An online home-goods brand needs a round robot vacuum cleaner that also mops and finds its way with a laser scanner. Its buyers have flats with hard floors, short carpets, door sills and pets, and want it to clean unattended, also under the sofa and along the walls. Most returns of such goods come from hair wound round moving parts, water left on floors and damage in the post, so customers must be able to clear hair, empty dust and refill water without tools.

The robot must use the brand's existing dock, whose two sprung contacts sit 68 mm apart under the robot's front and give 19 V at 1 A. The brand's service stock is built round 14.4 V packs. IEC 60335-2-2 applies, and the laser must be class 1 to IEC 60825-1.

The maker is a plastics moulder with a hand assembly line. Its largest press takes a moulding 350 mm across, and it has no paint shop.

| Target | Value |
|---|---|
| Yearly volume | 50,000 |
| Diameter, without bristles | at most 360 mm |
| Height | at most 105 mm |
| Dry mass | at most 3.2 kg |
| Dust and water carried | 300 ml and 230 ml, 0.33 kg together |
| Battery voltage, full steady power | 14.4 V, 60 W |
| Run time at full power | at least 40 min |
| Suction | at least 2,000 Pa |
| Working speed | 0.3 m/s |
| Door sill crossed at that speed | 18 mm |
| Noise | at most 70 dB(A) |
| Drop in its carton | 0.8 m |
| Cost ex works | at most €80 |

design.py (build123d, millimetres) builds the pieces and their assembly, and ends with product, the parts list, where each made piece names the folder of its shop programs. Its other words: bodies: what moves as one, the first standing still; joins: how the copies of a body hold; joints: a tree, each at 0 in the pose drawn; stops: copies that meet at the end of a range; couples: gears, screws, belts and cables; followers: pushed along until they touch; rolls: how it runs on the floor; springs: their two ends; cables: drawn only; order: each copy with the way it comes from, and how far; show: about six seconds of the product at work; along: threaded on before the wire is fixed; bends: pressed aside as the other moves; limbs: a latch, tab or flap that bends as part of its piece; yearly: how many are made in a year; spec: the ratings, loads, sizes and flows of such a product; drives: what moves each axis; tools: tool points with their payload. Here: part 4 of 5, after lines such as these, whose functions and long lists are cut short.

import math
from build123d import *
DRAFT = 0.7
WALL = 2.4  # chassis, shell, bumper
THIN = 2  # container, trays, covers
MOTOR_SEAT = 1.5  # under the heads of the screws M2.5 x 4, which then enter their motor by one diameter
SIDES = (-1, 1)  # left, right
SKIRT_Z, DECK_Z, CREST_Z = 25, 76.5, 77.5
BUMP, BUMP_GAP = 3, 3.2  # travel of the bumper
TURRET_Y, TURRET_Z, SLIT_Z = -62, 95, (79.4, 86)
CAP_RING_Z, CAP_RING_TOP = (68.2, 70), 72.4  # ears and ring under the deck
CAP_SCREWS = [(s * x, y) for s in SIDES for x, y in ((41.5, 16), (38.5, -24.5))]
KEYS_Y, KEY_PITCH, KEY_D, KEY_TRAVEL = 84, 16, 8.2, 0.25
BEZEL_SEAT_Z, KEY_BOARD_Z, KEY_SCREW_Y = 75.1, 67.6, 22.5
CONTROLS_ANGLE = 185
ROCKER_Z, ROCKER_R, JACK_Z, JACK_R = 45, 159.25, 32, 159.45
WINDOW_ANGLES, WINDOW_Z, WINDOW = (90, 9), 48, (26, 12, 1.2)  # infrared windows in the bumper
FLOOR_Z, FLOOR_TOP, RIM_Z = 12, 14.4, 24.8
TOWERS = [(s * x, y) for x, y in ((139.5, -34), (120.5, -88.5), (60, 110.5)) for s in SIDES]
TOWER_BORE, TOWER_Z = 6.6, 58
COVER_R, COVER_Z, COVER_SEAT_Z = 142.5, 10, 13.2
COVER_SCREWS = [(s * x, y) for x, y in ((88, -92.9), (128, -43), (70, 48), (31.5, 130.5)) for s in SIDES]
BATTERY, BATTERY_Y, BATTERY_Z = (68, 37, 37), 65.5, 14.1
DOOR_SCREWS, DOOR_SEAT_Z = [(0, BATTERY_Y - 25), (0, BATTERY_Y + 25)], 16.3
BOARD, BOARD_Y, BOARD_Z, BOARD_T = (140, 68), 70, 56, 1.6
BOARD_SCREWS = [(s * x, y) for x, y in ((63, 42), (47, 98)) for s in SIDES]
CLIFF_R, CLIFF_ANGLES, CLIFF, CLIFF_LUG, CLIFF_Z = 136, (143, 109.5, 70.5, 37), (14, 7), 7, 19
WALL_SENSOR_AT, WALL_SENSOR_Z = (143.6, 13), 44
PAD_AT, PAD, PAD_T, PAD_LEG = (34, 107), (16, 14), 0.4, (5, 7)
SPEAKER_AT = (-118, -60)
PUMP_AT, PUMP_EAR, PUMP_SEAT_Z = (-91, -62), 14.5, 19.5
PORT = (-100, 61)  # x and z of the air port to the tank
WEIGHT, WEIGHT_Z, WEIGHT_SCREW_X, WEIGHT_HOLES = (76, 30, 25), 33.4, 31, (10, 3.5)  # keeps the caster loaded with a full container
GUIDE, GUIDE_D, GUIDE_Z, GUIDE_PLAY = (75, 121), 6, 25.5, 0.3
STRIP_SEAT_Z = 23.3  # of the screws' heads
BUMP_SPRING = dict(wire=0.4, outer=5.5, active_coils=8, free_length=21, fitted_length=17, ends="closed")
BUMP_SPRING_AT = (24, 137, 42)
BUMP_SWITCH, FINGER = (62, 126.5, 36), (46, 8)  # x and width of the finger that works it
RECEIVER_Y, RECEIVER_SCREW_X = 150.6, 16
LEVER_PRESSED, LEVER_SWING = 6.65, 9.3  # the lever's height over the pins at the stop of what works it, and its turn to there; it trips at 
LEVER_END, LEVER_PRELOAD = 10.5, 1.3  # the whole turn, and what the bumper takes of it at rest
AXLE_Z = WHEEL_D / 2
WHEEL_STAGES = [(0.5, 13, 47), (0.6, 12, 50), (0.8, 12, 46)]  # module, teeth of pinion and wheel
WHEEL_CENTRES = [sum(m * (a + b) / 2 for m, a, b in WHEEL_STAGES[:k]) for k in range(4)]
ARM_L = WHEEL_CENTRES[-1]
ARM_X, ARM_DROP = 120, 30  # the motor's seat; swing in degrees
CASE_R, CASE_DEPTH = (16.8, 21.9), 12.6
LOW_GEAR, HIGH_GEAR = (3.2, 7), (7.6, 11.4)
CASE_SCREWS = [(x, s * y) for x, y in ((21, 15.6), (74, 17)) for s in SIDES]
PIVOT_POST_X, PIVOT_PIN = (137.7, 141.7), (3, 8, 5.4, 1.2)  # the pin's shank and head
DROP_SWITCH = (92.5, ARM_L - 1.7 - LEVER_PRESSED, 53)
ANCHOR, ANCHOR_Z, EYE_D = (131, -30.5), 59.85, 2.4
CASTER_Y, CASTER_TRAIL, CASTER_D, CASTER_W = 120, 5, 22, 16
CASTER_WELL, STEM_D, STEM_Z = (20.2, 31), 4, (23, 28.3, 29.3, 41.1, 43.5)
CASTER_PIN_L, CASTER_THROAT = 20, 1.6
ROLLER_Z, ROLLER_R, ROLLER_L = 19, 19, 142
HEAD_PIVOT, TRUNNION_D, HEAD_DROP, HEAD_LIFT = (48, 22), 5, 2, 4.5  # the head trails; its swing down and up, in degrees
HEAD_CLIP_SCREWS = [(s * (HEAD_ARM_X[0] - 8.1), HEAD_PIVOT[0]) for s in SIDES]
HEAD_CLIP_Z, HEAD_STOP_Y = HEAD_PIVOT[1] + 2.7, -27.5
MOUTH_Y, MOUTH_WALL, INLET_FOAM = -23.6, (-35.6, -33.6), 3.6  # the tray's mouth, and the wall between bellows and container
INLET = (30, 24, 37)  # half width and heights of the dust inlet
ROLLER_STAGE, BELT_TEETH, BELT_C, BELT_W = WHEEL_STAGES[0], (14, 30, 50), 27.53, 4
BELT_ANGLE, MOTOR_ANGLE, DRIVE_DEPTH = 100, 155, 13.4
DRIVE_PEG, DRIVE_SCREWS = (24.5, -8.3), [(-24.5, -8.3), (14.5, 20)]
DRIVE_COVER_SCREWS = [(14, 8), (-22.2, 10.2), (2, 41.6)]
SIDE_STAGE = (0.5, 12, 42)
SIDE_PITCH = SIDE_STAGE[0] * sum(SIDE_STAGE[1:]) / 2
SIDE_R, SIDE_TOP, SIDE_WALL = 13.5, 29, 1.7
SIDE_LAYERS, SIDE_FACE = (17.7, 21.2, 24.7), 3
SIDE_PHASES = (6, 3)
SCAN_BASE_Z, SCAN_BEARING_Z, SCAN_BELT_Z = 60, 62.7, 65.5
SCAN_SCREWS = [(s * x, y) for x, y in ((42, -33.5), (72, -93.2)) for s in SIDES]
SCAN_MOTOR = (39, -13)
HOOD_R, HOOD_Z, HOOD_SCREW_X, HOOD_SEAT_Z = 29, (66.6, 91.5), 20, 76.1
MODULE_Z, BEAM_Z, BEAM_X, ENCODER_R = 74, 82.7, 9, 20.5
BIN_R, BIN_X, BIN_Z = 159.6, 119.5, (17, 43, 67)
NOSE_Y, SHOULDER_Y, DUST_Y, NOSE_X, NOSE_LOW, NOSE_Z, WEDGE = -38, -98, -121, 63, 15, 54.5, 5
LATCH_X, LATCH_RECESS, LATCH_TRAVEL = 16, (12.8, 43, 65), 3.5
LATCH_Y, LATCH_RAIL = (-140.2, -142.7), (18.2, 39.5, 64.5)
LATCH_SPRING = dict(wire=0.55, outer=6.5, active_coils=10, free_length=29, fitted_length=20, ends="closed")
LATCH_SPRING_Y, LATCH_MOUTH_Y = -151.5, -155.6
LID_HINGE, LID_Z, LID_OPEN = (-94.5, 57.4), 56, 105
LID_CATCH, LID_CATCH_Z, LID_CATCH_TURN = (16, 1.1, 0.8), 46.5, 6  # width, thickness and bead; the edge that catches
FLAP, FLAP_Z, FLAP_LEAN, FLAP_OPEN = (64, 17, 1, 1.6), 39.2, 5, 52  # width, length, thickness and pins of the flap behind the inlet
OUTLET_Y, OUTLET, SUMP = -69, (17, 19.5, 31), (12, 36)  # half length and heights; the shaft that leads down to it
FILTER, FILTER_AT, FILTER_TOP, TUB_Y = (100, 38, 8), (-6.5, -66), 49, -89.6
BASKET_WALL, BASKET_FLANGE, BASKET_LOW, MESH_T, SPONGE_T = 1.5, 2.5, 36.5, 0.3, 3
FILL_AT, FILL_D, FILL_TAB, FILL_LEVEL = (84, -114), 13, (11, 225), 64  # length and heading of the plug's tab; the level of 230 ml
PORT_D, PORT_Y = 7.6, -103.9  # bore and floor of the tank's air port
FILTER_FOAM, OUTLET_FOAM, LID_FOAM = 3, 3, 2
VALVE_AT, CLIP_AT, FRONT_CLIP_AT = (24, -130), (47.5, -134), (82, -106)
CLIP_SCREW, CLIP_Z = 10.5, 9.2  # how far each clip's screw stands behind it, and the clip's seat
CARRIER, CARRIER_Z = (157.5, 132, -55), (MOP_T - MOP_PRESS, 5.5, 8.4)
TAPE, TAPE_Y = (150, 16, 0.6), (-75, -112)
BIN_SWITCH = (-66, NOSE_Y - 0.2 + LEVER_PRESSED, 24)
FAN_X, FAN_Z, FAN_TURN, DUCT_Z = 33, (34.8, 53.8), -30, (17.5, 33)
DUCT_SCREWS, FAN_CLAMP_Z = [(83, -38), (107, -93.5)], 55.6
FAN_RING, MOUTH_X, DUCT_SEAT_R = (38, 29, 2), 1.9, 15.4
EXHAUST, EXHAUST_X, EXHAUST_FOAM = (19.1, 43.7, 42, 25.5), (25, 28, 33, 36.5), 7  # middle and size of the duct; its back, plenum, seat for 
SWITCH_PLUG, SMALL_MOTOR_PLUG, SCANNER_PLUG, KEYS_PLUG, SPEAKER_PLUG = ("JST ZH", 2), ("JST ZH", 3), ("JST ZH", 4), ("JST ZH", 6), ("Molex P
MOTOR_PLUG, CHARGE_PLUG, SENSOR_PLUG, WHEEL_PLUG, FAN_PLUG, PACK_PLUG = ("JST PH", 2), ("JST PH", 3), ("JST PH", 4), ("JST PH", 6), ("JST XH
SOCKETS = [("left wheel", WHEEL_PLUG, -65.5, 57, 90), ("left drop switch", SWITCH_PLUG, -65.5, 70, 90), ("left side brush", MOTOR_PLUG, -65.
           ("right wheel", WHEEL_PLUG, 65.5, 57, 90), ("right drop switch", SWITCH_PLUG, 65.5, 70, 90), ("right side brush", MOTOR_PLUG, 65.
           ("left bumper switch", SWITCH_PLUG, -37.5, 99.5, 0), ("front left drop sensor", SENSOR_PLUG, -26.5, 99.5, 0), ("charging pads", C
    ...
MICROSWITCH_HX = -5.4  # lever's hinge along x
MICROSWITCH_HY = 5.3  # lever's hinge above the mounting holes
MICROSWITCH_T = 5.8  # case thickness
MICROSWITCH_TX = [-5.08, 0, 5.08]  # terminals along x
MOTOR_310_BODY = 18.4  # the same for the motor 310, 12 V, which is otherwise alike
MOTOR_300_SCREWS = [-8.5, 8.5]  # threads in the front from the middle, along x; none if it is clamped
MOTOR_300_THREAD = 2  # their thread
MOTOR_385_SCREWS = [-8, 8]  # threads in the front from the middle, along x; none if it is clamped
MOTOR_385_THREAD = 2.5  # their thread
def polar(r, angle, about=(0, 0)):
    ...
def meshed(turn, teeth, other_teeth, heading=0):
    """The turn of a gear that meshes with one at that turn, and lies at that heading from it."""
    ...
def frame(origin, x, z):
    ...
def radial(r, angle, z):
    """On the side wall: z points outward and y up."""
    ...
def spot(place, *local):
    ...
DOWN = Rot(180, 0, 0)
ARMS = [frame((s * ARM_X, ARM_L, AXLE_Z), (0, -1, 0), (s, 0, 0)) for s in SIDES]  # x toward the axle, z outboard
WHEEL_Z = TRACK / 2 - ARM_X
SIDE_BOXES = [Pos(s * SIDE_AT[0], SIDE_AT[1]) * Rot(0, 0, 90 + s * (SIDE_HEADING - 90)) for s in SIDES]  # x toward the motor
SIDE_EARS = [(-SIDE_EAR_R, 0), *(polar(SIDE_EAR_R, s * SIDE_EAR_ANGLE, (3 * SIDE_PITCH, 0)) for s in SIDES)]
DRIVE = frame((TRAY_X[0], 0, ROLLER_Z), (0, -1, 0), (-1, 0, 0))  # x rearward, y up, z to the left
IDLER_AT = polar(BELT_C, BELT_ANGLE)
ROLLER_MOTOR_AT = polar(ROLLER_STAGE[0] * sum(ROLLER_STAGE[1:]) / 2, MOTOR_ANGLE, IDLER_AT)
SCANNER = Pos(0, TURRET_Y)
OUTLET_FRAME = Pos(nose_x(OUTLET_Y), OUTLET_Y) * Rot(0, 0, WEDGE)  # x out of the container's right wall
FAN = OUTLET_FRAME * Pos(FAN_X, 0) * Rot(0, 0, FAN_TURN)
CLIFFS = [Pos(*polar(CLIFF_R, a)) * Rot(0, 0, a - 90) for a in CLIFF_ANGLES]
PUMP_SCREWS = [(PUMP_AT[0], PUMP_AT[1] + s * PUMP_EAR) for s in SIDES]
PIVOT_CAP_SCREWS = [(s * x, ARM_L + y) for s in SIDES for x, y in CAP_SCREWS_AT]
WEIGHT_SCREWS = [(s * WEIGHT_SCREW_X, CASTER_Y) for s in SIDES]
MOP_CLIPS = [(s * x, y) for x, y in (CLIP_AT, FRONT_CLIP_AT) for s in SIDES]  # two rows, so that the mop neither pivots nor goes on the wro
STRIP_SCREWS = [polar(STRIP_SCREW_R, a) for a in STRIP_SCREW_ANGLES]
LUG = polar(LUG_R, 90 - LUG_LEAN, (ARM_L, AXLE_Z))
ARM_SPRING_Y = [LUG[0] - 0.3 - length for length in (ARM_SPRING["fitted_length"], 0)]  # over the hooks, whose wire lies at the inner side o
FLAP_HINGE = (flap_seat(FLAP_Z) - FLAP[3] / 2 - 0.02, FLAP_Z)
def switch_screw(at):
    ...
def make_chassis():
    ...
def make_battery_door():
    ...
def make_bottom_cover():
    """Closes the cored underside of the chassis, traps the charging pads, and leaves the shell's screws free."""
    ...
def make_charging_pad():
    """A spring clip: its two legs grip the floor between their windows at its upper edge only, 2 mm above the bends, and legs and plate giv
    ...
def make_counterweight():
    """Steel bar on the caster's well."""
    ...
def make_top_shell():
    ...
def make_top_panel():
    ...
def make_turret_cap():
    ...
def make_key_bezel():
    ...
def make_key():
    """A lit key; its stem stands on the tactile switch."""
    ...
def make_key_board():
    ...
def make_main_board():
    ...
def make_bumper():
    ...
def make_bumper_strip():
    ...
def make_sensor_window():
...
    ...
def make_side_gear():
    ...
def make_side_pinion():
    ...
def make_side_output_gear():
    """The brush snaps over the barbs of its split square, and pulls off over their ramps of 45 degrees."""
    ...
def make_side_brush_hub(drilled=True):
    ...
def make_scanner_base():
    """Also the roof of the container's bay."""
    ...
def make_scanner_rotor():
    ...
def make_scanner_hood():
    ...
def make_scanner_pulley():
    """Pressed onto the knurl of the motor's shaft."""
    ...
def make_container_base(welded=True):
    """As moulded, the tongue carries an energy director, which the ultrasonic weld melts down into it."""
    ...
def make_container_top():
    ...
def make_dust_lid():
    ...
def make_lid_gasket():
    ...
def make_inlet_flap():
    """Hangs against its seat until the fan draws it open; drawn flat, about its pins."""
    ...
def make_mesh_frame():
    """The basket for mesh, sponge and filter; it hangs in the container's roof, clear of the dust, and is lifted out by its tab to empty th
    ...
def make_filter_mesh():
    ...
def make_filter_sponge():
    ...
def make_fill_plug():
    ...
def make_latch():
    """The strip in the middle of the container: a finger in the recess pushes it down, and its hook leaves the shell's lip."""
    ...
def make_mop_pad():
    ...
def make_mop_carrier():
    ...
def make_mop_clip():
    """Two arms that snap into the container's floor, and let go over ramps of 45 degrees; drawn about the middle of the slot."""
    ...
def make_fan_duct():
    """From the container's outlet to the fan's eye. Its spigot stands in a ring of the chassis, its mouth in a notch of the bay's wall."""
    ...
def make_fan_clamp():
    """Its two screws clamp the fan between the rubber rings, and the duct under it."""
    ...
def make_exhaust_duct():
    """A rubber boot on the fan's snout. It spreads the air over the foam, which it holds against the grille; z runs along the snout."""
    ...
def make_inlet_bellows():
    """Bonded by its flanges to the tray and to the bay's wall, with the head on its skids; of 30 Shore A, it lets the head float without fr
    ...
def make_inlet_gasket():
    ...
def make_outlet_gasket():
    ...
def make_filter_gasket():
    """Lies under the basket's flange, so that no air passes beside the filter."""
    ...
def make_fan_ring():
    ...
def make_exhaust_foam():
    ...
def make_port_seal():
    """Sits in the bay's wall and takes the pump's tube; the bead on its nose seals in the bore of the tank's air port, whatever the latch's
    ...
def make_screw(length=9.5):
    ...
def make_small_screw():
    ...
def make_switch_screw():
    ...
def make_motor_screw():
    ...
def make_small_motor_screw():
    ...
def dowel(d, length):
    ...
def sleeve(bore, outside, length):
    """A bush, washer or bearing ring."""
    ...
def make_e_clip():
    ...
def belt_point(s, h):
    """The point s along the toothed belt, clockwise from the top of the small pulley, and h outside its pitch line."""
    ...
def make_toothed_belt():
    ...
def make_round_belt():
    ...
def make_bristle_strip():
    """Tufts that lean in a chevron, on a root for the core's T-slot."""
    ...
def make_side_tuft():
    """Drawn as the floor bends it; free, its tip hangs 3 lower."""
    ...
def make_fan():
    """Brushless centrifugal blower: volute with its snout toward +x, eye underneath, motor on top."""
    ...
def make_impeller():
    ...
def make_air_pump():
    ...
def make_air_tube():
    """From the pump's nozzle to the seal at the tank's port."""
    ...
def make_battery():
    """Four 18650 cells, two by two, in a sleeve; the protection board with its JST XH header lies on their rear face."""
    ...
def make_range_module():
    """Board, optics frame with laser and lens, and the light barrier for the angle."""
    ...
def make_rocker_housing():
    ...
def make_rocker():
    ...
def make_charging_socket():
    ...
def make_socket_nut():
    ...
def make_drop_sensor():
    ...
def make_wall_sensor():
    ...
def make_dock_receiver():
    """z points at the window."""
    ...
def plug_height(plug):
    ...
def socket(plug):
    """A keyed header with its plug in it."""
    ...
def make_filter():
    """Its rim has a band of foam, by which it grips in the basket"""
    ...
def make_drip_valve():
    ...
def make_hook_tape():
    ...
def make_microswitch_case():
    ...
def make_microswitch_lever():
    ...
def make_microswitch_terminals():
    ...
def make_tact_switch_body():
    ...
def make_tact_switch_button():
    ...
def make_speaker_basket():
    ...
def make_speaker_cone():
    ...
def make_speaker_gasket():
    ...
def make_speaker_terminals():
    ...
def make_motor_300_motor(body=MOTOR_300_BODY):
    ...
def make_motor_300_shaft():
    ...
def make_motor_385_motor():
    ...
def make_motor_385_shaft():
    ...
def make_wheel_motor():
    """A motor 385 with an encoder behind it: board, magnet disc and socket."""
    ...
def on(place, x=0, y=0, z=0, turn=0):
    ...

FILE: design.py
def train(stages):
    """The turn of each gear of a straight train, from the motor's pinion on."""
    turns = [0]
    for _, small, large in stages:
        turns.append(meshed(turns[-1], small, large))
    return turns


WHEEL_TURNS, SIDE_TURNS = train(WHEEL_STAGES), [180 + turn for turn in train([SIDE_STAGE] * 3)]
BELT_HEADING = BELT_ANGLE - 180
groove = lambda s, about: BELT_HEADING + math.degrees(math.atan2(belt_point(s, 0)[1], belt_point(s, 0)[0] - about))
IDLER_TURN, ROLLER_TURN = groove(2 * BELT_TEETH[2] - 5, 0), groove(45, BELT_C)
ROLLER = frame((0, 0, ROLLER_Z), (0, -1, 0), (-1, 0, 0)) * Rot(0, 0, ROLLER_TURN)
BLOCK = frame((ROLLER_L / 2 + 3.8, 0, ROLLER_Z), (0, 1, 0), (1, 0, 0))
WHEEL_MOTORS = [on(arm, turn=-90 * s) for arm, s in zip(ARMS, SIDES)]
ROLLER_MOTOR = on(DRIVE, *ROLLER_MOTOR_AT, turn=MOTOR_ANGLE - 90)
SIDE_MOTORS = [on(box, 3 * SIDE_PITCH, 0, SIDE_TOP + 1.8, 90) * DOWN for box in SIDE_BOXES]
SCANNER_MOTOR = Pos(*SCAN_MOTOR, SCAN_BASE_Z) * Rot(0, 0, 90)
BRUSHES = [on(box, turn=SIDE_TURNS[3] + teeth * 360 / SIDE_STAGE[2]) for box, teeth in zip(SIDE_BOXES, SIDE_PHASES)]
EXHAUST_FRAME = FAN * frame((0, 0, 0), (0, 1, 0), (1, 0, 0))
CASTER = Pos(0, CASTER_Y)
CASTER_AXLE = frame((0, CASTER_Y - CASTER_TRAIL, CASTER_D / 2), (0, 1, 0), (1, 0, 0))
ROCKER, JACK = radial(ROCKER_R, CONTROLS_ANGLE, ROCKER_Z), radial(JACK_R, CONTROLS_ANGLE, JACK_Z)
RECEIVER = frame((0, RECEIVER_Y, WINDOW_Z), (-1, 0, 0), (0, 1, 0))
SPEAKER = Pos(*SPEAKER_AT, FLOOR_TOP + 1) * DOWN
KEYS = [Pos(0, KEYS_Y + s * KEY_PITCH / 2) for s in SIDES]
KEY_BOARD_TOP, BOARD_TOP = KEY_BOARD_Z + BOARD_T, BOARD_Z + BOARD_T
LEVER_HINGE = (MICROSWITCH_HX, MICROSWITCH_HY)
pressed = lambda angle: Pos(*LEVER_HINGE) * Rot(0, 0, -angle) * Pos(*LEVER_HINGE).inverse()
LEVER_TURNS = (0, 0, LEVER_PRELOAD, LEVER_PRELOAD, LEVER_SWING)
FLIP = Pos(0, 0, MICROSWITCH_T) * Rot(0, 180, 0)
SWITCHES = [*(Pos(s * x, y, z) * (FLIP if s == flipped else Pos()) for (x, y, z), flipped in ((DROP_SWITCH, -1), (BUMP_SWITCH, 1)) for s in SIDES), Pos(*BIN_SWITCH) * Rot(0, 0, 180) * FLIP]
SWITCH_SCREWS = [(s * switch_screw(at)[0], at[1], at[2] + MICROSWITCH_T) for at, hands in ((DROP_SWITCH, SIDES), (BUMP_SWITCH, SIDES), (BIN_SWITCH, [1])) for s in hands]
SWITCH_NAMES = ["left drop switch", "right drop switch", "left bumper switch", "right bumper switch", "container switch"]
ARM_SPRING_ENDS = [tuple((s * ANCHOR[0], y, LUG[1]) for y in ARM_SPRING_Y) for s in SIDES]
BUMP_SPRING_ENDS = [tuple((s * BUMP_SPRING_AT[0], BUMP_SPRING_AT[1] + y, BUMP_SPRING_AT[2]) for y in (0, BUMP_SPRING["fitted_length"])) for s in SIDES]
LATCH_SPRING_ENDS = [(0, LATCH_SPRING_Y, BIN_Z[0] + THIN + z) for z in (0, LATCH_SPRING["fitted_length"])]
PLUG_NAMES = {MOTOR_PLUG: "Two-way plug", CHARGE_PLUG: "Three-way plug", SENSOR_PLUG: "Four-way plug", WHEEL_PLUG: "Six-way plug", PACK_PLUG: "Seven-way plug", FAN_PLUG: "Large four-way plug",
              SWITCH_PLUG: "Small two-way plug", SMALL_MOTOR_PLUG: "Small three-way plug", SCANNER_PLUG: "Small four-way plug", KEYS_PLUG: "Small six-way plug", SPEAKER_PLUG: "Miniature two-way plug"}
sockets = lambda plug: [Pos(x, y, BOARD_TOP) * Rot(0, 0, turn) for _, kind, x, y, turn in SOCKETS if kind == plug]

if __name__ == "__main__":
    screw_29, screw_29x13, screw_29x32, screw_22 = make_screw(), make_screw(13), make_screw(32), make_small_screw()
    screw_17, screw_m25, screw_m2 = make_switch_screw(), make_motor_screw(), make_small_motor_screw()
    pin_2x12, pin_2x14, pivot_pin, bush = dowel(2, 12), dowel(2, 14), make_pivot_pin(), sleeve(5, 9, 5)
    wheel_motor, side_motor, long_shaft, short_shaft = make_wheel_motor(), make_motor_300_motor(MOTOR_310_BODY), make_motor_385_shaft(), make_motor_300_shaft()
    cover, motor_pinion, first_gear, second_gear, axle_gear = make_gearcase_cover(), make_motor_pinion(), make_first_gear(), make_second_gear(), make_axle_gear()
    axle, hub, tyre, wheel_spring = make_axle(), make_wheel_hub(), make_tyre(), make_wheel_spring()
    side_case, side_cover, side_pinion, side_gear = make_side_gear_case(), make_side_gear_cover(), make_side_pinion(), make_side_gear()
    side_output, side_hub, tuft = make_side_output_gear(), make_side_brush_hub(), make_side_tuft()
    blade, bristles, felt, head_clip = make_roller_blade(), make_bristle_strip(), make_felt_washer(), make_head_clip()
    switch, lever, terminals = make_microswitch_case(), make_microswitch_lever(), make_microswitch_terminals()
    drop_sensor, charging_pad = make_drop_sensor(), make_charging_pad()
    key, tact, plunger, window, bumper_spring = make_key(), make_tact_switch_body(), make_tact_switch_button(), make_sensor_window(), make_bumper_spring()
    fan_ring, valve, mop_clip, tape = make_fan_ring(), make_drip_valve(), make_mop_clip(), make_hook_tape()
    plug = {kind: socket(kind) for kind in PLUG_NAMES}
    forward = lambda at: frame(at, (1, 0, 0), (0, 1, 0))

    assembly = Compound(children=[
        Pos() * make_chassis(),  # Chassis-1
        Pos() * make_top_shell(),  # Top shell-1
        *[Pos(*at, TOWER_Z - WALL) * DOWN * screw_29 for at in TOWERS],  # Shell screw
        Pos() * make_bottom_cover(),  # Bottom cover-1
        *[Pos(*at, COVER_SEAT_Z - 1.3) * DOWN * screw_22 for at in COVER_SCREWS],  # Cover screw
        Pos() * make_top_panel(),  # Top panel-1
        Pos(0, KEYS_Y) * make_key_bezel(),  # Key bezel-1
        *[place * key for place in KEYS],  # Key
        Pos(0, KEYS_Y, KEY_BOARD_Z) * make_key_board(),  # Key board-1
        *[on(place, z=KEY_BOARD_TOP) * tact for place in KEYS],  # Tactile switch
        *[on(place, z=KEY_BOARD_TOP) * plunger for place in KEYS],  # Tactile switch plunger
        *[Pos(0, KEYS_Y + s * KEY_SCREW_Y, KEY_BOARD_Z) * DOWN * screw_22 for s in SIDES],  # Key board screw
        ROCKER * make_rocker_housing(),  # Main switch-1
        on(ROCKER, z=0.75) * Rot(0, -11, 0) * make_rocker(),  # Main switch rocker-1
        JACK * make_charging_socket(),  # Charging socket-1
        on(JACK, z=-4.15) * make_socket_nut(),  # Charging socket nut-1
        # bumper
        Pos() * make_bumper(),  # Bumper-1
        Pos() * make_bumper_strip(),  # Bumper strip-1
        *[Pos(*at, STRIP_SEAT_Z) * DOWN * screw_22 for at in STRIP_SCREWS],  # Strip screw
        *[Rot(0, 0, angle - 90) * window for angle in WINDOW_ANGLES],  # Sensor window
        RECEIVER * make_dock_receiver(),  # Dock receiver-1
        *[on(RECEIVER, s * RECEIVER_SCREW_X, 0, -BOARD_T) * DOWN * screw_22 for s in SIDES],  # Receiver screw
        *[forward(ends[0]) * bumper_spring for ends in BUMP_SPRING_ENDS],  # Bumper spring
        # wheel modules
        ARMS[0] * make_left_gearcase(),  # Left gearcase-1
        ARMS[1] * make_right_gearcase(),  # Right gearcase-1
        *[arm * cover for arm in ARMS],  # Gearcase cover
        *[on(arm, *at, CASE_DEPTH + THIN) * screw_22 for arm in ARMS for at in CASE_SCREWS],  # Gearcase screw
        *[place * wheel_motor for place in WHEEL_MOTORS],  # Wheel motor
        *[place * long_shaft for place in WHEEL_MOTORS],  # Wheel motor shaft
        *[on(place, s * 8, 0, MOTOR_SEAT) * screw_m25 for place in (*WHEEL_MOTORS, ROLLER_MOTOR) for s in SIDES],  # Motor screw
        *[on(arm, z=2.8) * motor_pinion for arm in ARMS],  # Motor pinion
        *[on(arm, WHEEL_CENTRES[1], turn=WHEEL_TURNS[1]) * first_gear for arm in ARMS],  # First gear
        *[on(arm, WHEEL_CENTRES[2], turn=WHEEL_TURNS[2]) * second_gear for arm in ARMS],  # Second gear
        *[on(arm, ARM_L, turn=WHEEL_TURNS[3]) * axle_gear for arm in ARMS],  # Axle gear
        *[on(arm, x, 0, 1.2) * pin_2x12 for arm in ARMS for x in WHEEL_CENTRES[1:3]],  # Gear pin
        *[on(arm, ARM_L, 0, z) * bush for arm in ARMS for z in (-2, HIGH_GEAR[1] + 0.2)],  # Axle bush
        *[on(arm, ARM_L) * axle for arm in ARMS],  # Axle
        *[on(arm, ARM_L, 0, WHEEL_Z) * hub for arm in ARMS],  # Wheel hub
        *[on(arm, ARM_L, 0, WHEEL_Z) * tyre for arm in ARMS],  # Tyre
        *[on(arm, z=PIVOT_POST_X[1] - ARM_X) * pivot_pin for arm in ARMS],  # Pivot pin
        Pos() * make_left_pivot_cap(),  # Left pivot cap-1
        Pos() * make_right_pivot_cap(),  # Right pivot cap-1
        *[Pos(*at, AXLE_Z + WALL) * screw_29 for at in PIVOT_CAP_SCREWS[1::2]],  # Pivot cap screw
        Pos() * make_left_wheel_hood(),  # Left wheel hood-1
        Pos() * make_right_wheel_hood(),  # Right wheel hood-1
        *[Pos(*at, AXLE_Z + WALL + THIN) * screw_29x13 for at in PIVOT_CAP_SCREWS[::2]],  # Wheel hood screw
        *[forward(ends[0]) * wheel_spring for ends in ARM_SPRING_ENDS],  # Wheel spring
        *[Pos(s * ANCHOR[0], ANCHOR[1], ANCHOR_Z + WALL) * screw_29 for s in SIDES],  # Anchor screw
        # caster
        CASTER * make_caster_fork(),  # Caster fork-1
        CASTER * make_caster_stem(),  # Caster stem-1
        on(CASTER, z=STEM_Z[3] + 0.02) * make_e_clip(),  # Caster clip-1
        CASTER_AXLE * make_caster_roller(),  # Caster roller-1
        on(CASTER_AXLE, z=-CASTER_PIN_L / 2) * dowel(2, CASTER_PIN_L),  # Caster pin-1
        on(CASTER, z=WEIGHT_Z) * make_counterweight(),  # Counterweight-1
        *[Pos(*at, WEIGHT_Z + WEIGHT[2]) * screw_29x32 for at in WEIGHT_SCREWS],  # Counterweight screw
        # brush head
        Pos() * make_brush_tray(),  # Brush tray-1
        forward((0, MOUTH_WALL[1], sum(INLET[1:]) / 2)) * make_inlet_bellows(),  # Inlet bellows-1
        Pos(0, MOUTH_WALL[0], sum(INLET[1:]) / 2) * Rot(-DRAFT, 0, 0) * forward((0, -INLET_FOAM, 0)) * make_inlet_gasket(),  # Inlet gasket-1
        Pos() * make_roller_guard(),  # Roller guard-1
        Pos() * make_guard_lip(),  # Guard lip-1
        *[Pos(*at, HEAD_CLIP_Z) * Rot(0, 0, 90 + 90 * s) * head_clip for at, s in zip(HEAD_CLIP_SCREWS, SIDES)],  # Head clip
        *[Pos(*at, HEAD_CLIP_Z + 1.8) * screw_29 for at in HEAD_CLIP_SCREWS],  # Head clip screw
        DRIVE * make_drive_case(),  # Drive case-1
        DRIVE * make_drive_cover(),  # Drive cover-1
        *[on(DRIVE, *at, THIN) * screw_22 for at in DRIVE_SCREWS],  # Drive case screw
        *[on(DRIVE, *at, DRIVE_DEPTH + THIN) * screw_22 for at in DRIVE_COVER_SCREWS],  # Drive cover screw
        ROLLER_MOTOR * make_motor_385_motor(),  # Roller motor-1
        ROLLER_MOTOR * long_shaft,  # Roller motor shaft-1
        on(DRIVE, *ROLLER_MOTOR_AT, 2.8, meshed(IDLER_TURN, *ROLLER_STAGE[:0:-1], MOTOR_ANGLE)) * motor_pinion,  # Motor pinion-3
        on(DRIVE, *IDLER_AT, turn=IDLER_TURN) * make_belt_gear(),  # Belt gear-1
        on(DRIVE, *IDLER_AT, 1) * pin_2x14,  # Belt gear pin-1
        on(DRIVE, *IDLER_AT, 10.1, BELT_HEADING) * make_toothed_belt(),  # Toothed belt-1
        on(DRIVE, turn=ROLLER_TURN) * make_roller_pulley(),  # Roller pulley-1
        on(DRIVE, z=1.2) * sleeve(10.7, 16, 5),  # Roller bearing outer ring-1
        on(DRIVE, z=1.2) * sleeve(8, 10.6, 5),  # Roller bearing inner ring-1
        ROLLER * make_roller_core(),  # Roller core-1
        *[on(ROLLER, turn=turn) * blade for turn in (0, 180)],  # Roller blade
        *[on(ROLLER, turn=turn) * bristles for turn in (90, 270)],  # Bristle strip
        on(ROLLER, z=ROLLER_L / 2) * make_drive_cap(),  # Drive cap-1
        on(ROLLER * DOWN, z=ROLLER_L / 2) * make_idle_cap(),  # Idle cap-1
        *[on(end, z=ROLLER_L / 2 + 2) * felt for end in (ROLLER, ROLLER * DOWN)],  # Felt washer
        on(ROLLER * DOWN, z=ROLLER_L / 2 - 4.4) * dowel(3, 12),  # Roller pin-1
        BLOCK * make_bearing_block(),  # Bearing block-1
        BLOCK * sleeve(3.05, 6, 4),  # Roller bush-1
        # side brushes
        *[box * side_case for box in SIDE_BOXES],  # Side gear case
        *[box * side_cover for box in SIDE_BOXES],  # Side gear cover
        *[on(box, *at, SIDE_TOP + 1.8) * screw_22 for box in SIDE_BOXES for at in SIDE_EARS],  # Side gearbox screw
        *[place * side_motor for place in SIDE_MOTORS],  # Side motor
        *[place * short_shaft for place in SIDE_MOTORS],  # Side motor shaft
        *[on(place, s * 8.5, 0, z) * screw_m2 for place, z in zip((*SIDE_MOTORS, SCANNER_MOTOR), (1.8, 1.8, THIN)) for s in SIDES],  # Small motor screw
        *[on(box, 3 * SIDE_PITCH, 0, SIDE_LAYERS[2] - 0.4, SIDE_TURNS[0]) * side_pinion for box in SIDE_BOXES],  # Side pinion
        *[on(box, k * SIDE_PITCH, 0, SIDE_LAYERS[k - 1], SIDE_TURNS[3 - k]) * side_gear for box in SIDE_BOXES for k in (1, 2)],  # Side gear
        *[on(box, k * SIDE_PITCH, 0, FLOOR_TOP + 1.1) * pin_2x14 for box in SIDE_BOXES for k in range(3)],  # Side gear pin
        *[place * side_output for place in BRUSHES],  # Side output gear
        *[place * side_hub for place in BRUSHES],  # Side brush hub
        *[on(place, turn=120 * k) * tuft for place in BRUSHES for k in range(3)],  # Side tuft
        # scanner
        Pos() * make_scanner_base(),  # Scanner base-1
        *[Pos(*at, SCAN_BASE_Z + THIN) * screw_29 for at in SCAN_SCREWS],  # Scanner screw
        SCANNER_MOTOR * make_motor_300_motor(),  # Scanner motor-1
        SCANNER_MOTOR * short_shaft,  # Scanner motor shaft-1
        Pos(*SCAN_MOTOR, SCAN_BELT_Z) * make_scanner_pulley(),  # Scanner pulley-1
        frame((*SCAN_MOTOR, SCAN_BELT_Z), (-SCAN_MOTOR[0], TURRET_Y - SCAN_MOTOR[1], 0), (0, 0, 1)) * make_round_belt(),  # Round belt-1
        on(SCANNER, z=SCAN_BEARING_Z) * sleeve(17, 19.9, 5),  # Scanner bearing inner ring-1
        on(SCANNER, z=SCAN_BEARING_Z) * sleeve(20, 26, 5),  # Scanner bearing outer ring-1
        on(SCANNER, z=SCAN_BASE_Z + THIN + 1) * sleeve(5, 13, 5),  # Transformer stator-1
        on(SCANNER, z=MODULE_Z - 5.6) * sleeve(5, 13, 5.6),  # Transformer rotor-1
        SCANNER * make_scanner_rotor(),  # Scanner rotor-1
        SCANNER * make_range_module(),  # Range module-1
        SCANNER * make_scanner_hood(),  # Scanner hood-1
        *[on(SCANNER, s * HOOD_SCREW_X, 0, HOOD_SEAT_Z) * screw_22 for s in SIDES],  # Hood screw
        SCANNER * make_turret_cap(),  # Turret cap-1
        *[on(SCANNER, *at, CAP_RING_Z[1]) * screw_22 for at in CAP_SCREWS],  # Turret screw
        # fan and pump
        FAN * make_fan(),  # Fan-1
        FAN * make_impeller(),  # Fan impeller-1
        *[on(FAN, z=z - 0.1) * fan_ring for z in (DUCT_Z[1], FAN_Z[1])],  # Fan ring
        Pos() * make_fan_clamp(),  # Fan clamp-1
        EXHAUST_FRAME * make_exhaust_duct(),  # Exhaust duct-1

        on(EXHAUST_FRAME, *EXHAUST[:2], EXHAUST_X[2]) * make_exhaust_foam(),  # Exhaust foam-1
        OUTLET_FRAME * make_fan_duct(),  # Fan duct-1
        *[Pos(*at, FAN_CLAMP_Z + THIN) * screw_29 for at in DUCT_SCREWS],  # Duct screw
        OUTLET_FRAME * frame((MOUTH_X - OUTLET_FOAM, 0, sum(OUTLET[1:]) / 2), (0, 1, 0), (1, 0, 0)) * make_outlet_gasket(),  # Outlet gasket-1
        Pos(*PUMP_AT) * make_air_pump(),  # Air pump-1
        Pos() * make_air_tube(),  # Air tube-1
        *[Pos(*at, PUMP_SEAT_Z + 1.8) * screw_22 for at in PUMP_SCREWS],  # Pump screw
        forward((PORT[0], SHOULDER_Y - 0.55, PORT[1])) * make_port_seal(),  # Port seal-1
        # supply, board and sensors
        Pos(0, BATTERY_Y, BATTERY_Z) * make_battery(),  # Battery-1
        Pos() * make_battery_door(),  # Battery door-1
        *[Pos(*at, DOOR_SEAT_Z - 1.8) * DOWN * screw_29 for at in DOOR_SCREWS],  # Door screw
        *[Pos(s * PAD_AT[0], PAD_AT[1], FLOOR_Z - PAD_T) * charging_pad for s in SIDES],  # Charging pad
        Pos(0, BOARD_Y, BOARD_Z) * make_main_board(),  # Main board-1
        *[Pos(*at, BOARD_TOP) * screw_29 for at in BOARD_SCREWS],  # Board screw
        *[place * plug[MOTOR_PLUG] for place in sockets(MOTOR_PLUG)],  # Two-way plug
        *[place * plug[CHARGE_PLUG] for place in sockets(CHARGE_PLUG)],  # Three-way plug
        *[place * plug[SENSOR_PLUG] for place in sockets(SENSOR_PLUG)],  # Four-way plug
        *[place * plug[WHEEL_PLUG] for place in sockets(WHEEL_PLUG)],  # Six-way plug
        *[place * plug[PACK_PLUG] for place in sockets(PACK_PLUG)],  # Seven-way plug
        *[place * plug[FAN_PLUG] for place in sockets(FAN_PLUG)],  # Large four-way plug
        *[place * plug[SWITCH_PLUG] for place in sockets(SWITCH_PLUG)],  # Small two-way plug
        *[place * plug[SMALL_MOTOR_PLUG] for place in sockets(SMALL_MOTOR_PLUG)],  # Small three-way plug
        *[place * plug[SCANNER_PLUG] for place in sockets(SCANNER_PLUG)],  # Small four-way plug
        *[place * plug[KEYS_PLUG] for place in sockets(KEYS_PLUG)],  # Small six-way plug
        *[place * plug[SPEAKER_PLUG] for place in sockets(SPEAKER_PLUG)],  # Miniature two-way plug
        *[place * switch for place in SWITCHES],  # Microswitch
        *[place * pressed(turn) * lever for place, turn in zip(SWITCHES, LEVER_TURNS)],  # Microswitch lever
        *[place * terminals for place in SWITCHES],  # Microswitch terminals
        *[Pos(*at) * screw_17 for at in SWITCH_SCREWS],  # Switch screw
        *[place * drop_sensor for place in CLIFFS],  # Drop sensor
        *[on(place, 0, -CLIFF_LUG, CLIFF_Z + 1.6) * screw_22 for place in CLIFFS],  # Drop sensor screw
        Pos(*WALL_SENSOR_AT, WALL_SENSOR_Z) * make_wall_sensor(),  # Wall sensor-1
        Pos(*WALL_SENSOR_AT, WALL_SENSOR_Z + 2) * screw_29,  # Wall sensor screw-1
        SPEAKER * make_speaker_basket(),  # Speaker basket-1
        SPEAKER * make_speaker_cone(),  # Speaker cone-1
        SPEAKER * make_speaker_gasket(),  # Speaker gasket-1
        SPEAKER * make_speaker_terminals(),  # Speaker terminals-1
        # container and mop
        Pos() * make_container_base(),  # Container base-1
        Pos() * make_container_top(),  # Container top-1
        Pos() * make_latch(),  # Latch-1
        Pos(*LATCH_SPRING_ENDS[0]) * make_latch_spring(),  # Latch spring-1
        Pos() * make_dust_lid(),  # Dust lid-1
        Pos(0, 0, LID_Z - LID_FOAM) * make_lid_gasket(),  # Lid gasket-1
        *[frame((s * 42, *LID_HINGE), (0, 1, 0), (s, 0, 0)) * pin_2x12 for s in SIDES],  # Lid pin
        Pos(0, *FLAP_HINGE) * Rot(90 - FLAP_LEAN, 0, 0) * make_inlet_flap(),  # Inlet flap-1
        Pos(0, 0, FILTER_TOP - FILTER[2]) * make_filter(),  # Filter-1
        Pos(0, 0, FILTER_TOP - FILTER[2] - SPONGE_T) * make_filter_sponge(),  # Filter sponge-1
        Pos(0, 0, FILTER_TOP - FILTER[2] - SPONGE_T - MESH_T) * make_filter_mesh(),  # Filter mesh-1
        Pos() * make_mesh_frame(),  # Mesh frame-1
        Pos(*FILL_AT, BIN_Z[2]) * make_fill_plug(),  # Fill plug-1
        Pos(0, 0, BIN_Z[1] + THIN) * make_filter_gasket(),  # Filter gasket-1
        forward((PORT[0], PORT_Y, PORT[1])) * valve,  # Air valve-1
        *[Pos(s * VALVE_AT[0], VALVE_AT[1], BIN_Z[0] + THIN + 1) * valve for s in SIDES],  # Drip valve
        Pos() * make_mop_carrier(),  # Mop carrier-1
        *[Pos(*at) * mop_clip for at in MOP_CLIPS],  # Mop clip
        *[Pos(x, y - CLIP_SCREW, CLIP_Z + 1.6) * screw_22 for x, y in MOP_CLIPS],  # Mop clip screw
        *[Pos(0, y, CARRIER_Z[0]) * tape for y in TAPE_Y],  # Hook tape
        Pos() * make_mop_pad(),  # Mop pad-1
    ])


# ================================================================ Product

UP, BELOW, AHEAD, BEHIND, RIGHT, LEFT = (0, 0, 1), (0, 0, -1), (0, 1, 0), (0, -1, 0), (1, 0, 0), (-1, 0, 0)
SWITCH_PARTS = ("Microswitch", "Microswitch lever", "Microswitch terminals")
HANDS = [("left", 0, -1), ("right", 1, 1)]


def some(piece, count, lot=0):
    """The names of the first so many copies, or of a later lot of as many."""
    return [f"{piece}-{lot * count + k + 1}" for k in range(count)]


def ones(lot, *pieces):
    return [f"{piece}-{lot + 1}" for piece in pieces]


def made(material, finish, **named):
    return lambda *names: {name: {"folder": name.lower().replace(" ", "_"), "material": material, "finish": finish, **named} for name in names}


def standard(size, *names):
    return {name: {"bought": size} for name in names}


def unit(name, material, finish, grams, **more):
    return {"bought": name, "material": material, "finish": finish, "grams": grams, **more}


def motor(name, what, grams, shaft_grams, screws, thread, lead):
    holes = [{"male": False, "d": thread, "pitch": lead, "from": [x, 0, 0], "to": [x, 0, -3]} for x in screws]
    return {name: unit(what, "steel", "zinc steel", grams, threads=holes), name + " shaft": unit(what, "steel", "steel", shaft_grams)}


def hinge(name, on_body, at, axis, **more):
    return {"name": name, "type": "hinge", "on": on_body, "moves": name, "at": at, "axis": axis, **more}


def slide(name, on_body, at, axis, travel, **more):
    return {"name": name, "type": "slide", "on": on_body, "moves": name, "at": at, "axis": axis, "range": [0, travel], **more}


def geared(follows, drive, stage, *between):
    return {"follows": follows, "drive": drive, "ratio": -stage[2] / stage[1], "between": between}


def put(copies, way=None, travel=40, **more):
    return {"put": [copies] if isinstance(copies, str) else copies, **({"from": way, "travel": travel} if way else {}), **more}


def group(name, way, travel, *steps, **more):
    return [{"group": name, "steps": [s for step in steps for s in (step if isinstance(step, list) else [step])]}, put("@" + name, way, travel, **more)]


def wire(d, colour, points, last, end_body):
    ways = [Vector(UP), *((b - p).normalized() + (p - a).normalized() for a, p, b in zip(points, points[1:], points[2:])), Vector(last)]
    bodies = ["frame"] * (len(points) - 1) + [end_body]
    return {"d": d, "finish": colour + " plastic", "through": [[body, [round(v, 2) for v in p], [round(v, 2) for v in way.normalized()]] for body, p, way in zip(bodies, points, ways)]}


def lead(name, d, colour, way, place, *terminals, last=BELOW, end_body="frame"):
    """Two strands side by side, the live ones and the returns, from the named socket on the main board along the way to two terminals of a placed unit."""
    plug, x, y, turn = next(entry[1:] for entry in SOCKETS if entry[0] == name)
    ends = [Vector(spot(place, *at)) for at in terminals]
    line = [Vector(x, y, BOARD_TOP + plug_height(plug)), *map(Vector, way), (ends[0] + ends[1]) / 2]
    sides = [Vector(polar(1, turn))]
    for before, after in zip(line, line[2:]):
        side = (after - before).cross(Vector(UP)).normalized() * (d / 2 + 0.05)
        sides.append(side if side.dot(sides[-1]) > 0 else -side)
    ends.sort(key=sides[-1].dot)
    return [wire(d, finish, [*(p + side * s for p, side in zip(line, sides)), end], last, end_body) for s, finish, end in zip(SIDES, (colour, "black"), ends)]


def motor_tabs(d, body):
    return [(s * 0.33 * d, 0, -body - 2.2) for s in SIDES]


SWITCH_TABS = [(x, -4.6, MICROSWITCH_T / 2) for x in MICROSWITCH_TX[:2]]
SENSOR_TABS = [(s * 1.5, 0, CLIFF_Z + 4) for s in SIDES]


def wheel_steps(hand, i, s):
    out, inward, case = (s, 0, 0), (-s, 0, 0), f"{hand.capitalize()} gearcase-1"
    return [*group(f"{hand} wheel module", UP, 90, put(case), put([f"Axle bush-{2 * i + 1}", *some("Gear pin", 2, i)], out), put(ones(i, "Wheel motor", "Wheel motor shaft"), inward, 60),
                   put(some("Motor screw", 2, i), out), *(put(name, out) for name in ones(i, "Motor pinion", "First gear", "Axle", "Axle gear", "Second gear")),
                   group(f"{hand} cover", out, 30, put(f"Gearcase cover-{i + 1}"), put(f"Axle bush-{2 * i + 2}", inward)), put(some("Gearcase screw", 4, i), out),
                   group(f"{hand} wheel", inward, 40, put(f"Wheel hub-{i + 1}"), put(f"Tyre-{i + 1}", inward))),
            put(f"Pivot pin-{i + 1}", out), put(f"{hand.capitalize()} pivot cap-1", path=[(-5 * s, 0, 0), (0, 0, 40)]), put(f"Pivot cap screw-{i + 1}", UP), put(ones(i, *SWITCH_PARTS), UP), put(f"Switch screw-{i + 1}", UP),
            put(f"{hand.capitalize()} wheel hood-1", UP, 60), put(ones(i, "Wheel hood screw", "Anchor screw"), UP), put(f"Wheel spring-{i + 1}", UP)]


def side_gearbox_steps(hand, i, s):
    pins = some("Side gear pin", 3, i)
    return [*group(f"{hand} side gearbox", UP, 70, put(f"Side gear case-{i + 1}"), put(pins[1:], UP), put(f"Side output gear-{i + 1}", UP), *(put(name, UP) for name in some("Side gear", 2, i)),
                   group(f"{hand} side motor", UP, 30, put(f"Side gear cover-{i + 1}"), put(pins[0], BELOW), put(ones(i, "Side motor", "Side motor shaft"), UP),
                         put(some("Small motor screw", 2, i), BELOW), put(f"Side pinion-{i + 1}", BELOW))), put(some("Side gearbox screw", 3, i), UP)]


def side_brush_steps(hand, i, s):
    tufts = [put(name, tuple(on(BRUSHES[i], turn=120 * k).x_axis.direction), 20) for k, name in enumerate(some("Side tuft", 3, i))]
    return group(f"{hand} side brush", BELOW, 30, put(f"Side brush hub-{i + 1}"), *tufts)


BLACK, WHITE, SMOKE = "black plastic", "white plastic", "#38322f plastic"
PLUGS = [name for kind, piece in PLUG_NAMES.items() for name in some(piece, len(sockets(kind)))]
OUTWARD = (*polar(1, CONTROLS_ANGLE), 0)
LEVER_SWITCH, TACT, MAIN_SWITCH = "subminiature microswitch with long lever, 13 x 6, 3 A, PCB", "tactile switch 6 x 6 x 4.3, surface mount, 1.6 N", "rectangular rocker switch 15 x 10.5, cut-out 13.5 x 8.5, 1-pole, 6 A"
LOUDSPEAKER, SPEAKER_PARTS = "small loudspeaker 28 x 5, 8 ohm, 0.5 W", ("Speaker basket", "Speaker cone", "Speaker gasket", "Speaker terminals")
BLOWER, JACK_NAME, COUPLER = "brushless suction motor with centrifugal fan and driver, 14.4 V 30 W, 26000 rpm, 2300 Pa", "DC barrel socket, panel 3.5 x 1.35, M8, 24 V 1 A", "rotary transformer 13 mm with rectifier and optical data link, 5 V 2 W out"

product = {
    "name": "Robot vacuum cleaner with laser scanner and mop",
    "yearly": 50000,
    "pieces": {
        **made("ABS", WHITE)("Top shell", "Bumper", "Turret cap"),
        **made("PC", "#dbe1e5 plastic")("Top panel"),
        **made("ABS", BLACK)("Chassis", "Bottom cover", "Battery door", "Bumper strip", "Key bezel", "Left gearcase", "Right gearcase", "Gearcase cover", "Wheel hub", "Brush tray", "Drive case",
                             "Side gear cover", "Scanner base", "Scanner rotor", "Scanner hood", "Fan duct", "Fan clamp", "Mop carrier", "Left wheel hood", "Right wheel hood", "Inlet flap"),
        **made("PC", SMOKE)("Container top", "Latch"), **made("PC", SMOKE, set=True)("Container base"),
        **made("ABS", SMOKE)("Dust lid"),
        **made("ABS", "dark grey plastic")("Roller guard", "Roller core"),
        **made("PC", "#2f7df0 plastic")("Key"),
        **made("PC", "#20141a plastic")("Sensor window"),
        **made("acetal (POM)", WHITE)("First gear", "Axle gear", "Belt gear", "Roller pulley", "Side gear", "Side output gear", "Drive cap", "Idle cap", "Bearing block", "Head clip", "Scanner pulley"),
        **made("acetal (POM)", BLACK)("Drive cover", "Side gear case", "Left pivot cap", "Right pivot cap", "Caster fork", "Mop clip"),
        **made("PA6", "#e8dfc0 plastic")("Motor pinion", "Side pinion", "Second gear", "Caster roller"),
        **made("PA6", BLACK)("Side brush hub"),
        **made("ABS", "grey plastic")("Mesh frame"),
        **made("TPE", "black rubber")("Tyre"),
        **made("rubber EPDM", "dark grey rubber")("Roller blade", "Guard lip", "Fan ring", "Port seal", "Exhaust duct", "Inlet bellows"),
        **made("silicone", "#3f8fd0 rubber")("Fill plug"),
        **made("foam", "black foam")("Inlet gasket", "Outlet gasket", "Lid gasket", "Filter gasket", "Exhaust foam", "Filter sponge"),
        **made("fabric", "white")("Filter mesh"),  # woven nylon mesh
        **made("felt", "grey felt")("Felt washer"),
        **made("felt", "#5fa8dc felt")("Mop pad"),  # needled microfibre
        **made("mild steel S235", "zinc steel")("Counterweight"),
        **made("brass C260", "nickel", flexible=True)("Charging pad"),
        **made("cold-heading steel C10C", "nickel")("Axle", "Caster stem", "Pivot pin"),
        **made("spring steel", "steel")("Wheel spring", "Bumper spring"),
        **made("stainless steel 304", "stainless steel")("Latch spring"),
        **made("FR4", "green")("Main board", "Key board"),
        **standard("TAPPING 2.9x9.5", "Shell screw", "Pivot cap screw", "Head clip screw", "Scanner screw", "Duct screw", "Door screw", "Board screw", "Wall sensor screw", "Anchor screw"),
        **standard("TAPPING 2.9x13", "Wheel hood screw"), **standard("TAPPING 2.9x32", "Counterweight screw"), **standard("TAPPING 1.7x9.5", "Switch screw"),
        "Mop clip screw": {"bought": "TAPPING 2.2x6.5", "material": "stainless steel 304", "finish": "stainless steel"},
        **standard("TAPPING 2.2x6.5", "Cover screw", "Key board screw", "Strip screw", "Receiver screw", "Gearcase screw", "Drive case screw", "Drive cover screw", "Side gearbox screw",
                   "Hood screw", "Turret screw", "Pump screw", "Drop sensor screw"),
        # the motors' screws come with a locking patch
        **standard("ISO7045 M2.5x4", "Motor screw"), **standard("ISO7045 M2x4", "Small motor screw"), **standard("DIN6799 3.2", "Caster clip"),
        **standard("ISO2338 2x12", "Gear pin"), **standard("ISO2338 2x14", "Belt gear pin", "Side gear pin"), **standard("ISO2338 2x20", "Caster pin"),  # each is shut in between two blind holes
        # the knurls of these pins, and of the motors' shafts, stand 0.15 over the diameter; they are drawn plain
        "Lid pin": unit("knurled pin 2 x 12, stainless", "stainless steel 304", "stainless steel", 0.3),
        "Roller pin": unit("knurled pin 3 x 12, stainless", "stainless steel 304", "stainless steel", 0.7),
        **standard("BEARING 688", "Roller bearing inner ring", "Roller bearing outer ring"), **standard("BEARING 6803", "Scanner bearing inner ring", "Scanner bearing outer ring"),
        "Axle bush": unit("sintered bronze bush 5 x 9 x 5", "sintered bronze", "bronze", 1.4), "Roller bush": unit("sintered bronze bush 3 x 6 x 4", "sintered bronze", "bronze", 0.6),
        **motor("Wheel motor", "brushed DC motor 385 with Hall encoder, 12 V, 9500 rpm, knurled shaft", 84, 0.48, MOTOR_385_SCREWS, MOTOR_385_THREAD, 0.45),
        **motor("Roller motor", "small brushed DC motor 385, 12 V, 9500 rpm, knurled shaft", 75.2, 0.48, MOTOR_385_SCREWS, MOTOR_385_THREAD, 0.45),
        **motor("Side motor", "small brushed DC motor 310, 12 V, 7500 rpm, knurled shaft", 30, 0.24, MOTOR_300_SCREWS, MOTOR_300_THREAD, 0.4),
        **motor("Scanner motor", "small brushed DC motor 300, 6 V, 5000 rpm, knurled shaft", 21.6, 0.24, MOTOR_300_SCREWS, MOTOR_300_THREAD, 0.4),
        "Fan": unit(BLOWER, "PBT", BLACK, 118), "Fan impeller": unit(BLOWER, "PBT", "grey plastic", 12),
        "Air pump": unit("diaphragm air pump 5 V 1 W", "steel", "zinc steel", 28),
        "Air tube": unit("silicone tube 2 x 4", "silicone", "white rubber", 0.3),
        "Battery": unit("lithium-ion battery pack 4S1P 18650, 14.4 V 3200 mAh, 10 A, with protection board and thermistor", "steel", "blue plastic", 210),
        "Range module": unit("laser triangulation range module 5 V 1 W, class 1", "PPS", "dark grey plastic", 24),
        "Transformer stator": unit(COUPLER, "ferrite", "copper", 3), "Transformer rotor": unit(COUPLER, "ferrite", "copper", 3),
        "Toothed belt": unit("timing belt round-tooth 2 mm, 4 wide, endless, 100 long, 50 teeth", "rubber", "black rubber", 0.5, flexible=True),
        "Round belt": unit("round drive belt 1.5 mm, endless, 225 long", "polyurethane", "green", 0.5, flexible=True),
        "Bristle strip": unit("tufted nylon strip brush, 142 long", "PA6", "#d8d8d0 plastic", 3, flexible=True),
        "Side tuft": unit("nylon bristle tuft 2.4 x 64", "PA6", BLACK, 0.3, flexible=True),
        "Filter": unit("pleated fine dust filter 100 x 38 x 8", "paper", "white", 9),
        **{name: unit("duckbill check valve for a hole of 4, with retaining bead", "silicone", "white rubber", 0.2) for name in ("Drip valve", "Air valve")},
        "Hook tape": unit("self-adhesive hook-and-loop tape 16 wide", "PA6", BLACK, 1),
        "Speaker basket": unit(LOUDSPEAKER, "zinc steel", "zinc steel", 5.2), "Speaker cone": unit(LOUDSPEAKER, "paper or polyester film", "black", 0.16, flexible=True),
        "Speaker gasket": unit(LOUDSPEAKER, "grey board", "grey", 0.08), "Speaker terminals": unit(LOUDSPEAKER, "epoxy board with solder pads", "green", 0.03),
        "Drop sensor": unit("infrared reflex sensor module 3.3 V", "PC", BLACK, 1.5), "Wall sensor": unit("infrared side distance sensor module 3.3 V", "PC", BLACK, 2),
        "Dock receiver": unit("infrared receiver module, three eyes, 3.3 V", "FR4", "green", 3),
        "Microswitch": unit(LEVER_SWITCH, "pbt", BLACK, 0.45), "Microswitch terminals": unit(LEVER_SWITCH, "brass", "silver-plated", 0.066),
        "Microswitch lever": unit(LEVER_SWITCH, "stainless steel 301", "stainless steel", 0.1),
        "Tactile switch": unit(TACT, "pa6", BLACK, 0.25), "Tactile switch plunger": unit(TACT, "pom", "grey plastic", 0.025),
        "Main switch": unit(MAIN_SWITCH, "pa66", BLACK, 1.4), "Main switch rocker": unit(MAIN_SWITCH, "pa66", BLACK, 0.5),
        "Charging socket": unit(JACK_NAME, "pa6", BLACK, 1, threads=[{"male": True, "d": 8, "pitch": 0.75, "from": [0, 0, -12], "to": [0, 0, 0]}]),
        "Charging socket nut": unit(JACK_NAME, "brass", "nickel", 0.6, threads=[{"male": False, "d": 8, "pitch": 0.75, "from": [0, 0, 0], "to": [0, 0, 2]}]),
        **{name: unit(f"{series} connector, {ways} ways, header and plug", "pa66", WHITE, 0.15 * ways) for (series, ways), name in PLUG_NAMES.items()},
    },
    "bodies": {
        "frame": ["Chassis-1"],
        "bumper": [*ones(0, "Bumper", "Bumper strip", "Dock receiver"), *some("Strip screw", 6), *some("Sensor window", 2), *some("Receiver screw", 2)],
        **{name: copies for hand, i, _ in HANDS for name, copies in {
            f"{hand} arm": [f"{hand.capitalize()} gearcase-1", *ones(i, "Gearcase cover", "Wheel motor"), *some("Gearcase screw", 4, i), *some("Motor screw", 2, i), *some("Gear pin", 2, i), *some("Axle bush", 2, i)],
            f"{hand} wheel": ones(i, "Axle", "Axle gear", "Wheel hub", "Tyre"),
            f"{hand} second gear": ones(i, "Second gear"), f"{hand} first gear": ones(i, "First gear"), f"{hand} wheel motor": ones(i, "Wheel motor shaft", "Motor pinion"),
            f"{hand} side brush": [*ones(i, "Side output gear", "Side brush hub"), *some("Side tuft", 3, i)],
            f"{hand} lower side gear": [f"Side gear-{2 * i + 1}"], f"{hand} upper side gear": [f"Side gear-{2 * i + 2}"], f"{hand} side motor": ones(i, "Side motor shaft", "Side pinion")}.items()},
        "caster": ones(0, "Caster fork", "Caster stem", "Caster clip", "Caster pin"), "caster roller": ["Caster roller-1"],
        "brush head": [*ones(0, "Brush tray", "Inlet bellows", "Roller guard", "Guard lip", "Drive case", "Drive cover", "Roller motor", "Belt gear pin", "Toothed belt", "Roller bearing outer ring", "Bearing block", "Roller bush"),
                       *some("Drive case screw", 2), *some("Drive cover screw", 3), *some("Motor screw", 2, 2)],
        "roller": [*ones(0, "Roller pulley", "Roller bearing inner ring", "Roller core", "Drive cap", "Idle cap", "Roller pin"), *some("Roller blade", 2), *some("Bristle strip", 2), *some("Felt washer", 2)],
        "belt gear": ["Belt gear-1"], "roller motor": ["Roller motor shaft-1", "Motor pinion-3"],
        "scanner": [*ones(0, "Scanner rotor", "Scanner bearing outer ring", "Range module", "Transformer rotor", "Scanner hood"), *some("Hood screw", 2)],
        "scanner motor": ones(0, "Scanner motor shaft", "Scanner pulley"),
        "fan": ["Fan impeller-1"],
        "container": [*ones(0, "Container base", "Container top", "Latch spring", "Filter", "Filter sponge", "Filter mesh", "Filter gasket", "Mesh frame", "Fill plug", "Air valve", "Mop carrier", "Mop pad"),
                      *some("Drip valve", 2), *some("Mop clip", 4), *some("Mop clip screw", 4), *some("Hook tape", 2)],
        "latch": ["Latch-1"], "inlet flap": ["Inlet flap-1"], "dust lid": ["Dust lid-1", "Lid gasket-1", *some("Lid pin", 2)],
        "start key": ones(0, "Key", "Tactile switch plunger"), "home key": ones(1, "Key", "Tactile switch plunger"), "main switch": ["Main switch rocker-1"],
        **{name: ones(k, "Microswitch lever") for k, name in enumerate(SWITCH_NAMES)},
    },
    "joins": [
        ["Top panel-1", "Top shell-1", "snap"], ["Main switch-1", "Top shell-1", "snap"], ["Roller guard-1", "Brush tray-1", "snap"], ["Caster pin-1", "Caster fork-1", "snap"],
        ["Container top-1", "Container base-1", "weld"], ["Filter mesh-1", "Mesh frame-1", "glue"], ["Mesh frame-1", "Filter gasket-1", "rests"],  # the lid holds the basket down
        *([name, "Container base-1", "snap"] for name in some("Mop clip", 4)), *([name, "Chassis-1", "clamp"] for name in some("Charging pad", 2)),
        *([name, "Main board-1", "solder"] for name in PLUGS), *([name, "Key board-1", "solder"] for name in some("Tactile switch", 2)),
        *([a, b, "glue"] for a, b in [("Inlet bellows-1", "Brush tray-1"), ("Inlet gasket-1", "Chassis-1"), ("Outlet gasket-1", "Fan duct-1"), ("Lid gasket-1", "Dust lid-1"), ("Filter gasket-1", "Container top-1"),
                                      ("Exhaust foam-1", "Exhaust duct-1"), ("Guard lip-1", "Roller guard-1"),
                                      ("Speaker gasket-1", "Chassis-1"), ("Port seal-1", "Chassis-1"), ("Transformer rotor-1", "Range module-1"), ("Transformer stator-1", "Scanner base-1"), *((name, "Bumper-1") for name in some("Sensor window", 2)),
                                      ("Roller bearing outer ring-1", "Drive case-1"), ("Scanner bearing inner ring-1", "Scanner base-1"), ("Scanner bearing outer ring-1", "Scanner rotor-1"),
                                      *((name, "Mop carrier-1") for name in some("Hook tape", 2))]),
        *([name, "Mop pad-1", "glue"] for name in some("Hook tape", 2)),  # the pad only clings to the hooks, and peels off for washing
        *([a, b, "press"] for a, b in [
            ("Caster stem-1", "Caster fork-1"), ("Exhaust duct-1", "Fan-1"), ("Filter-1", "Mesh frame-1"), ("Motor pinion-3", "Roller motor shaft-1"), ("Belt gear pin-1", "Drive case-1"),
            ("Roller bearing inner ring-1", "Roller pulley-1"), ("Drive cap-1", "Roller core-1"), ("Idle cap-1", "Roller core-1"), ("Roller pin-1", "Idle cap-1"), ("Roller bush-1", "Bearing block-1"),
            ("Scanner pulley-1", "Scanner motor shaft-1"), ("Air tube-1", "Air pump-1"), ("Air tube-1", "Port seal-1"), ("Fill plug-1", "Container top-1"), ("Air valve-1", "Container top-1"), *((name, "Chassis-1") for name in some("Pivot pin", 2)),
            *((name, "Dust lid-1") for name in some("Lid pin", 2)), *((name, "Container base-1") for name in some("Drip valve", 2))]),
        *(entry for hand, i, _ in HANDS for entry in [
            [*ones(i, "Tyre", "Wheel hub"), "overmould"], [*ones(i, "Wheel hub", "Axle"), "press"], [*ones(i, "Axle gear", "Axle"), "press"], [*ones(i, "Motor pinion", "Wheel motor shaft"), "press"],
            *([name, f"{hand.capitalize()} gearcase-1", "press"] for name in [*some("Gear pin", 2, i), f"Axle bush-{2 * i + 1}"]),
            *([name, f"Gearcase cover-{i + 1}", "press"] for name in [*some("Gear pin", 2, i), f"Axle bush-{2 * i + 2}"]),
            [*ones(i, "Side brush hub", "Side output gear"), "snap"], [*ones(i, "Side pinion", "Side motor shaft"), "press"], *([name, f"Side gear cover-{i + 1}", "press"] for name in some("Side gear pin", 3, i)),
            *([name, f"Side gear case-{i + 1}", "press"] for name in some("Side gear pin", 3, i)[1:]),
            *([name, f"Side brush hub-{i + 1}", "press"] for name in some("Side tuft", 3, i))]),  # each tuft is driven in with a wire anchor
    ],
    "joints": [
        *(joint for hand, i, s in HANDS for joint in [
            hinge(f"{hand} arm", "frame", spot(ARMS[i], 0, 0), RIGHT, range=[0, ARM_DROP], lifted=True),
            *(hinge(f"{hand} {name}", f"{hand} arm", spot(ARMS[i], x, 0, 5), LEFT) for name, x in zip(("wheel motor", "first gear", "second gear", "wheel"), WHEEL_CENTRES)),
            *(hinge(f"{hand} {name}", "frame", spot(SIDE_BOXES[i], k * SIDE_PITCH, 0, 20), (0, 0, s)) for k, name in enumerate(("side brush", "lower side gear", "upper side gear", "side motor")))]),
        hinge("caster", "frame", (0, CASTER_Y, STEM_Z[2] + 5), UP), hinge("caster roller", "caster", spot(CASTER_AXLE, 0, 0), LEFT),
        hinge("brush head", "frame", (0, *HEAD_PIVOT), LEFT, range=[-HEAD_DROP, HEAD_LIFT], holds_by="load", lifted=True),
        *(hinge(name, "brush head", spot(DRIVE, *at, 4), LEFT) for name, at in (("roller", (0, 0)), ("belt gear", IDLER_AT), ("roller motor", ROLLER_MOTOR_AT))),
        hinge("scanner", "frame", (0, TURRET_Y, SCAN_BELT_Z), UP), hinge("scanner motor", "frame", (*SCAN_MOTOR, SCAN_BASE_Z), UP), hinge("fan", "frame", spot(FAN, 0, 0, FAN_Z[0]), BELOW),
        slide("bumper", "frame", (0, GUIDE[1], GUIDE_Z), BEHIND, BUMP),  # its two pegs slide each on its own in a V, so a knock at one side also turns and shifts it
        slide("container", "frame", (0, SHOULDER_Y, BIN_Z[1]), BEHIND, 130, comes_out=True, after={"latch": LATCH_TRAVEL}),
        slide("latch", "container", (0, LATCH_Y[0], BIN_Z[1]), BELOW, LATCH_TRAVEL),
        hinge("dust lid", "container", (0, *LID_HINGE), RIGHT, range=[0, LID_OPEN], after={"latch": LATCH_TRAVEL, "container": 130, "lid catch": LID_CATCH_TURN}, holds_by=["Dust lid-1", "Container top-1"]),
        hinge("inlet flap", "container", (0, *FLAP_HINGE), LEFT, range=[0, FLAP_OPEN], holds_by="load"),
        *(slide(name, "frame", spot(place, 0, 0, DECK_Z), BELOW, KEY_TRAVEL) for name, place in zip(("start key", "home key"), KEYS)),
        hinge("main switch", "frame", spot(ROCKER, 0, 0, 0.75), UP, range=[0, 22], holds_by=["Main switch rocker-1", "Main switch-1"]),
        *(hinge(name, "frame", spot(place, *LEVER_HINGE, MICROSWITCH_T / 2), tuple(-place.z_axis.direction), range=[-turn, LEVER_END - turn]) for name, place, turn in zip(SWITCH_NAMES, SWITCHES, LEVER_TURNS)),
    ],
    "limbs": [{"name": "lid catch", "of": "Dust lid-1", "box": [[-LID_CATCH[0], NOSE_Y - 0.2, BIN_Z[1]], [LID_CATCH[0], NOSE_Y + 4, LID_Z - 0.5]], "at": [0, NOSE_Y + 0.5, LID_Z - 0.5], "axis": RIGHT, "range": [0, LID_CATCH_TURN]}],
    "bends": [["Inlet bellows-1", "Chassis-1"]],
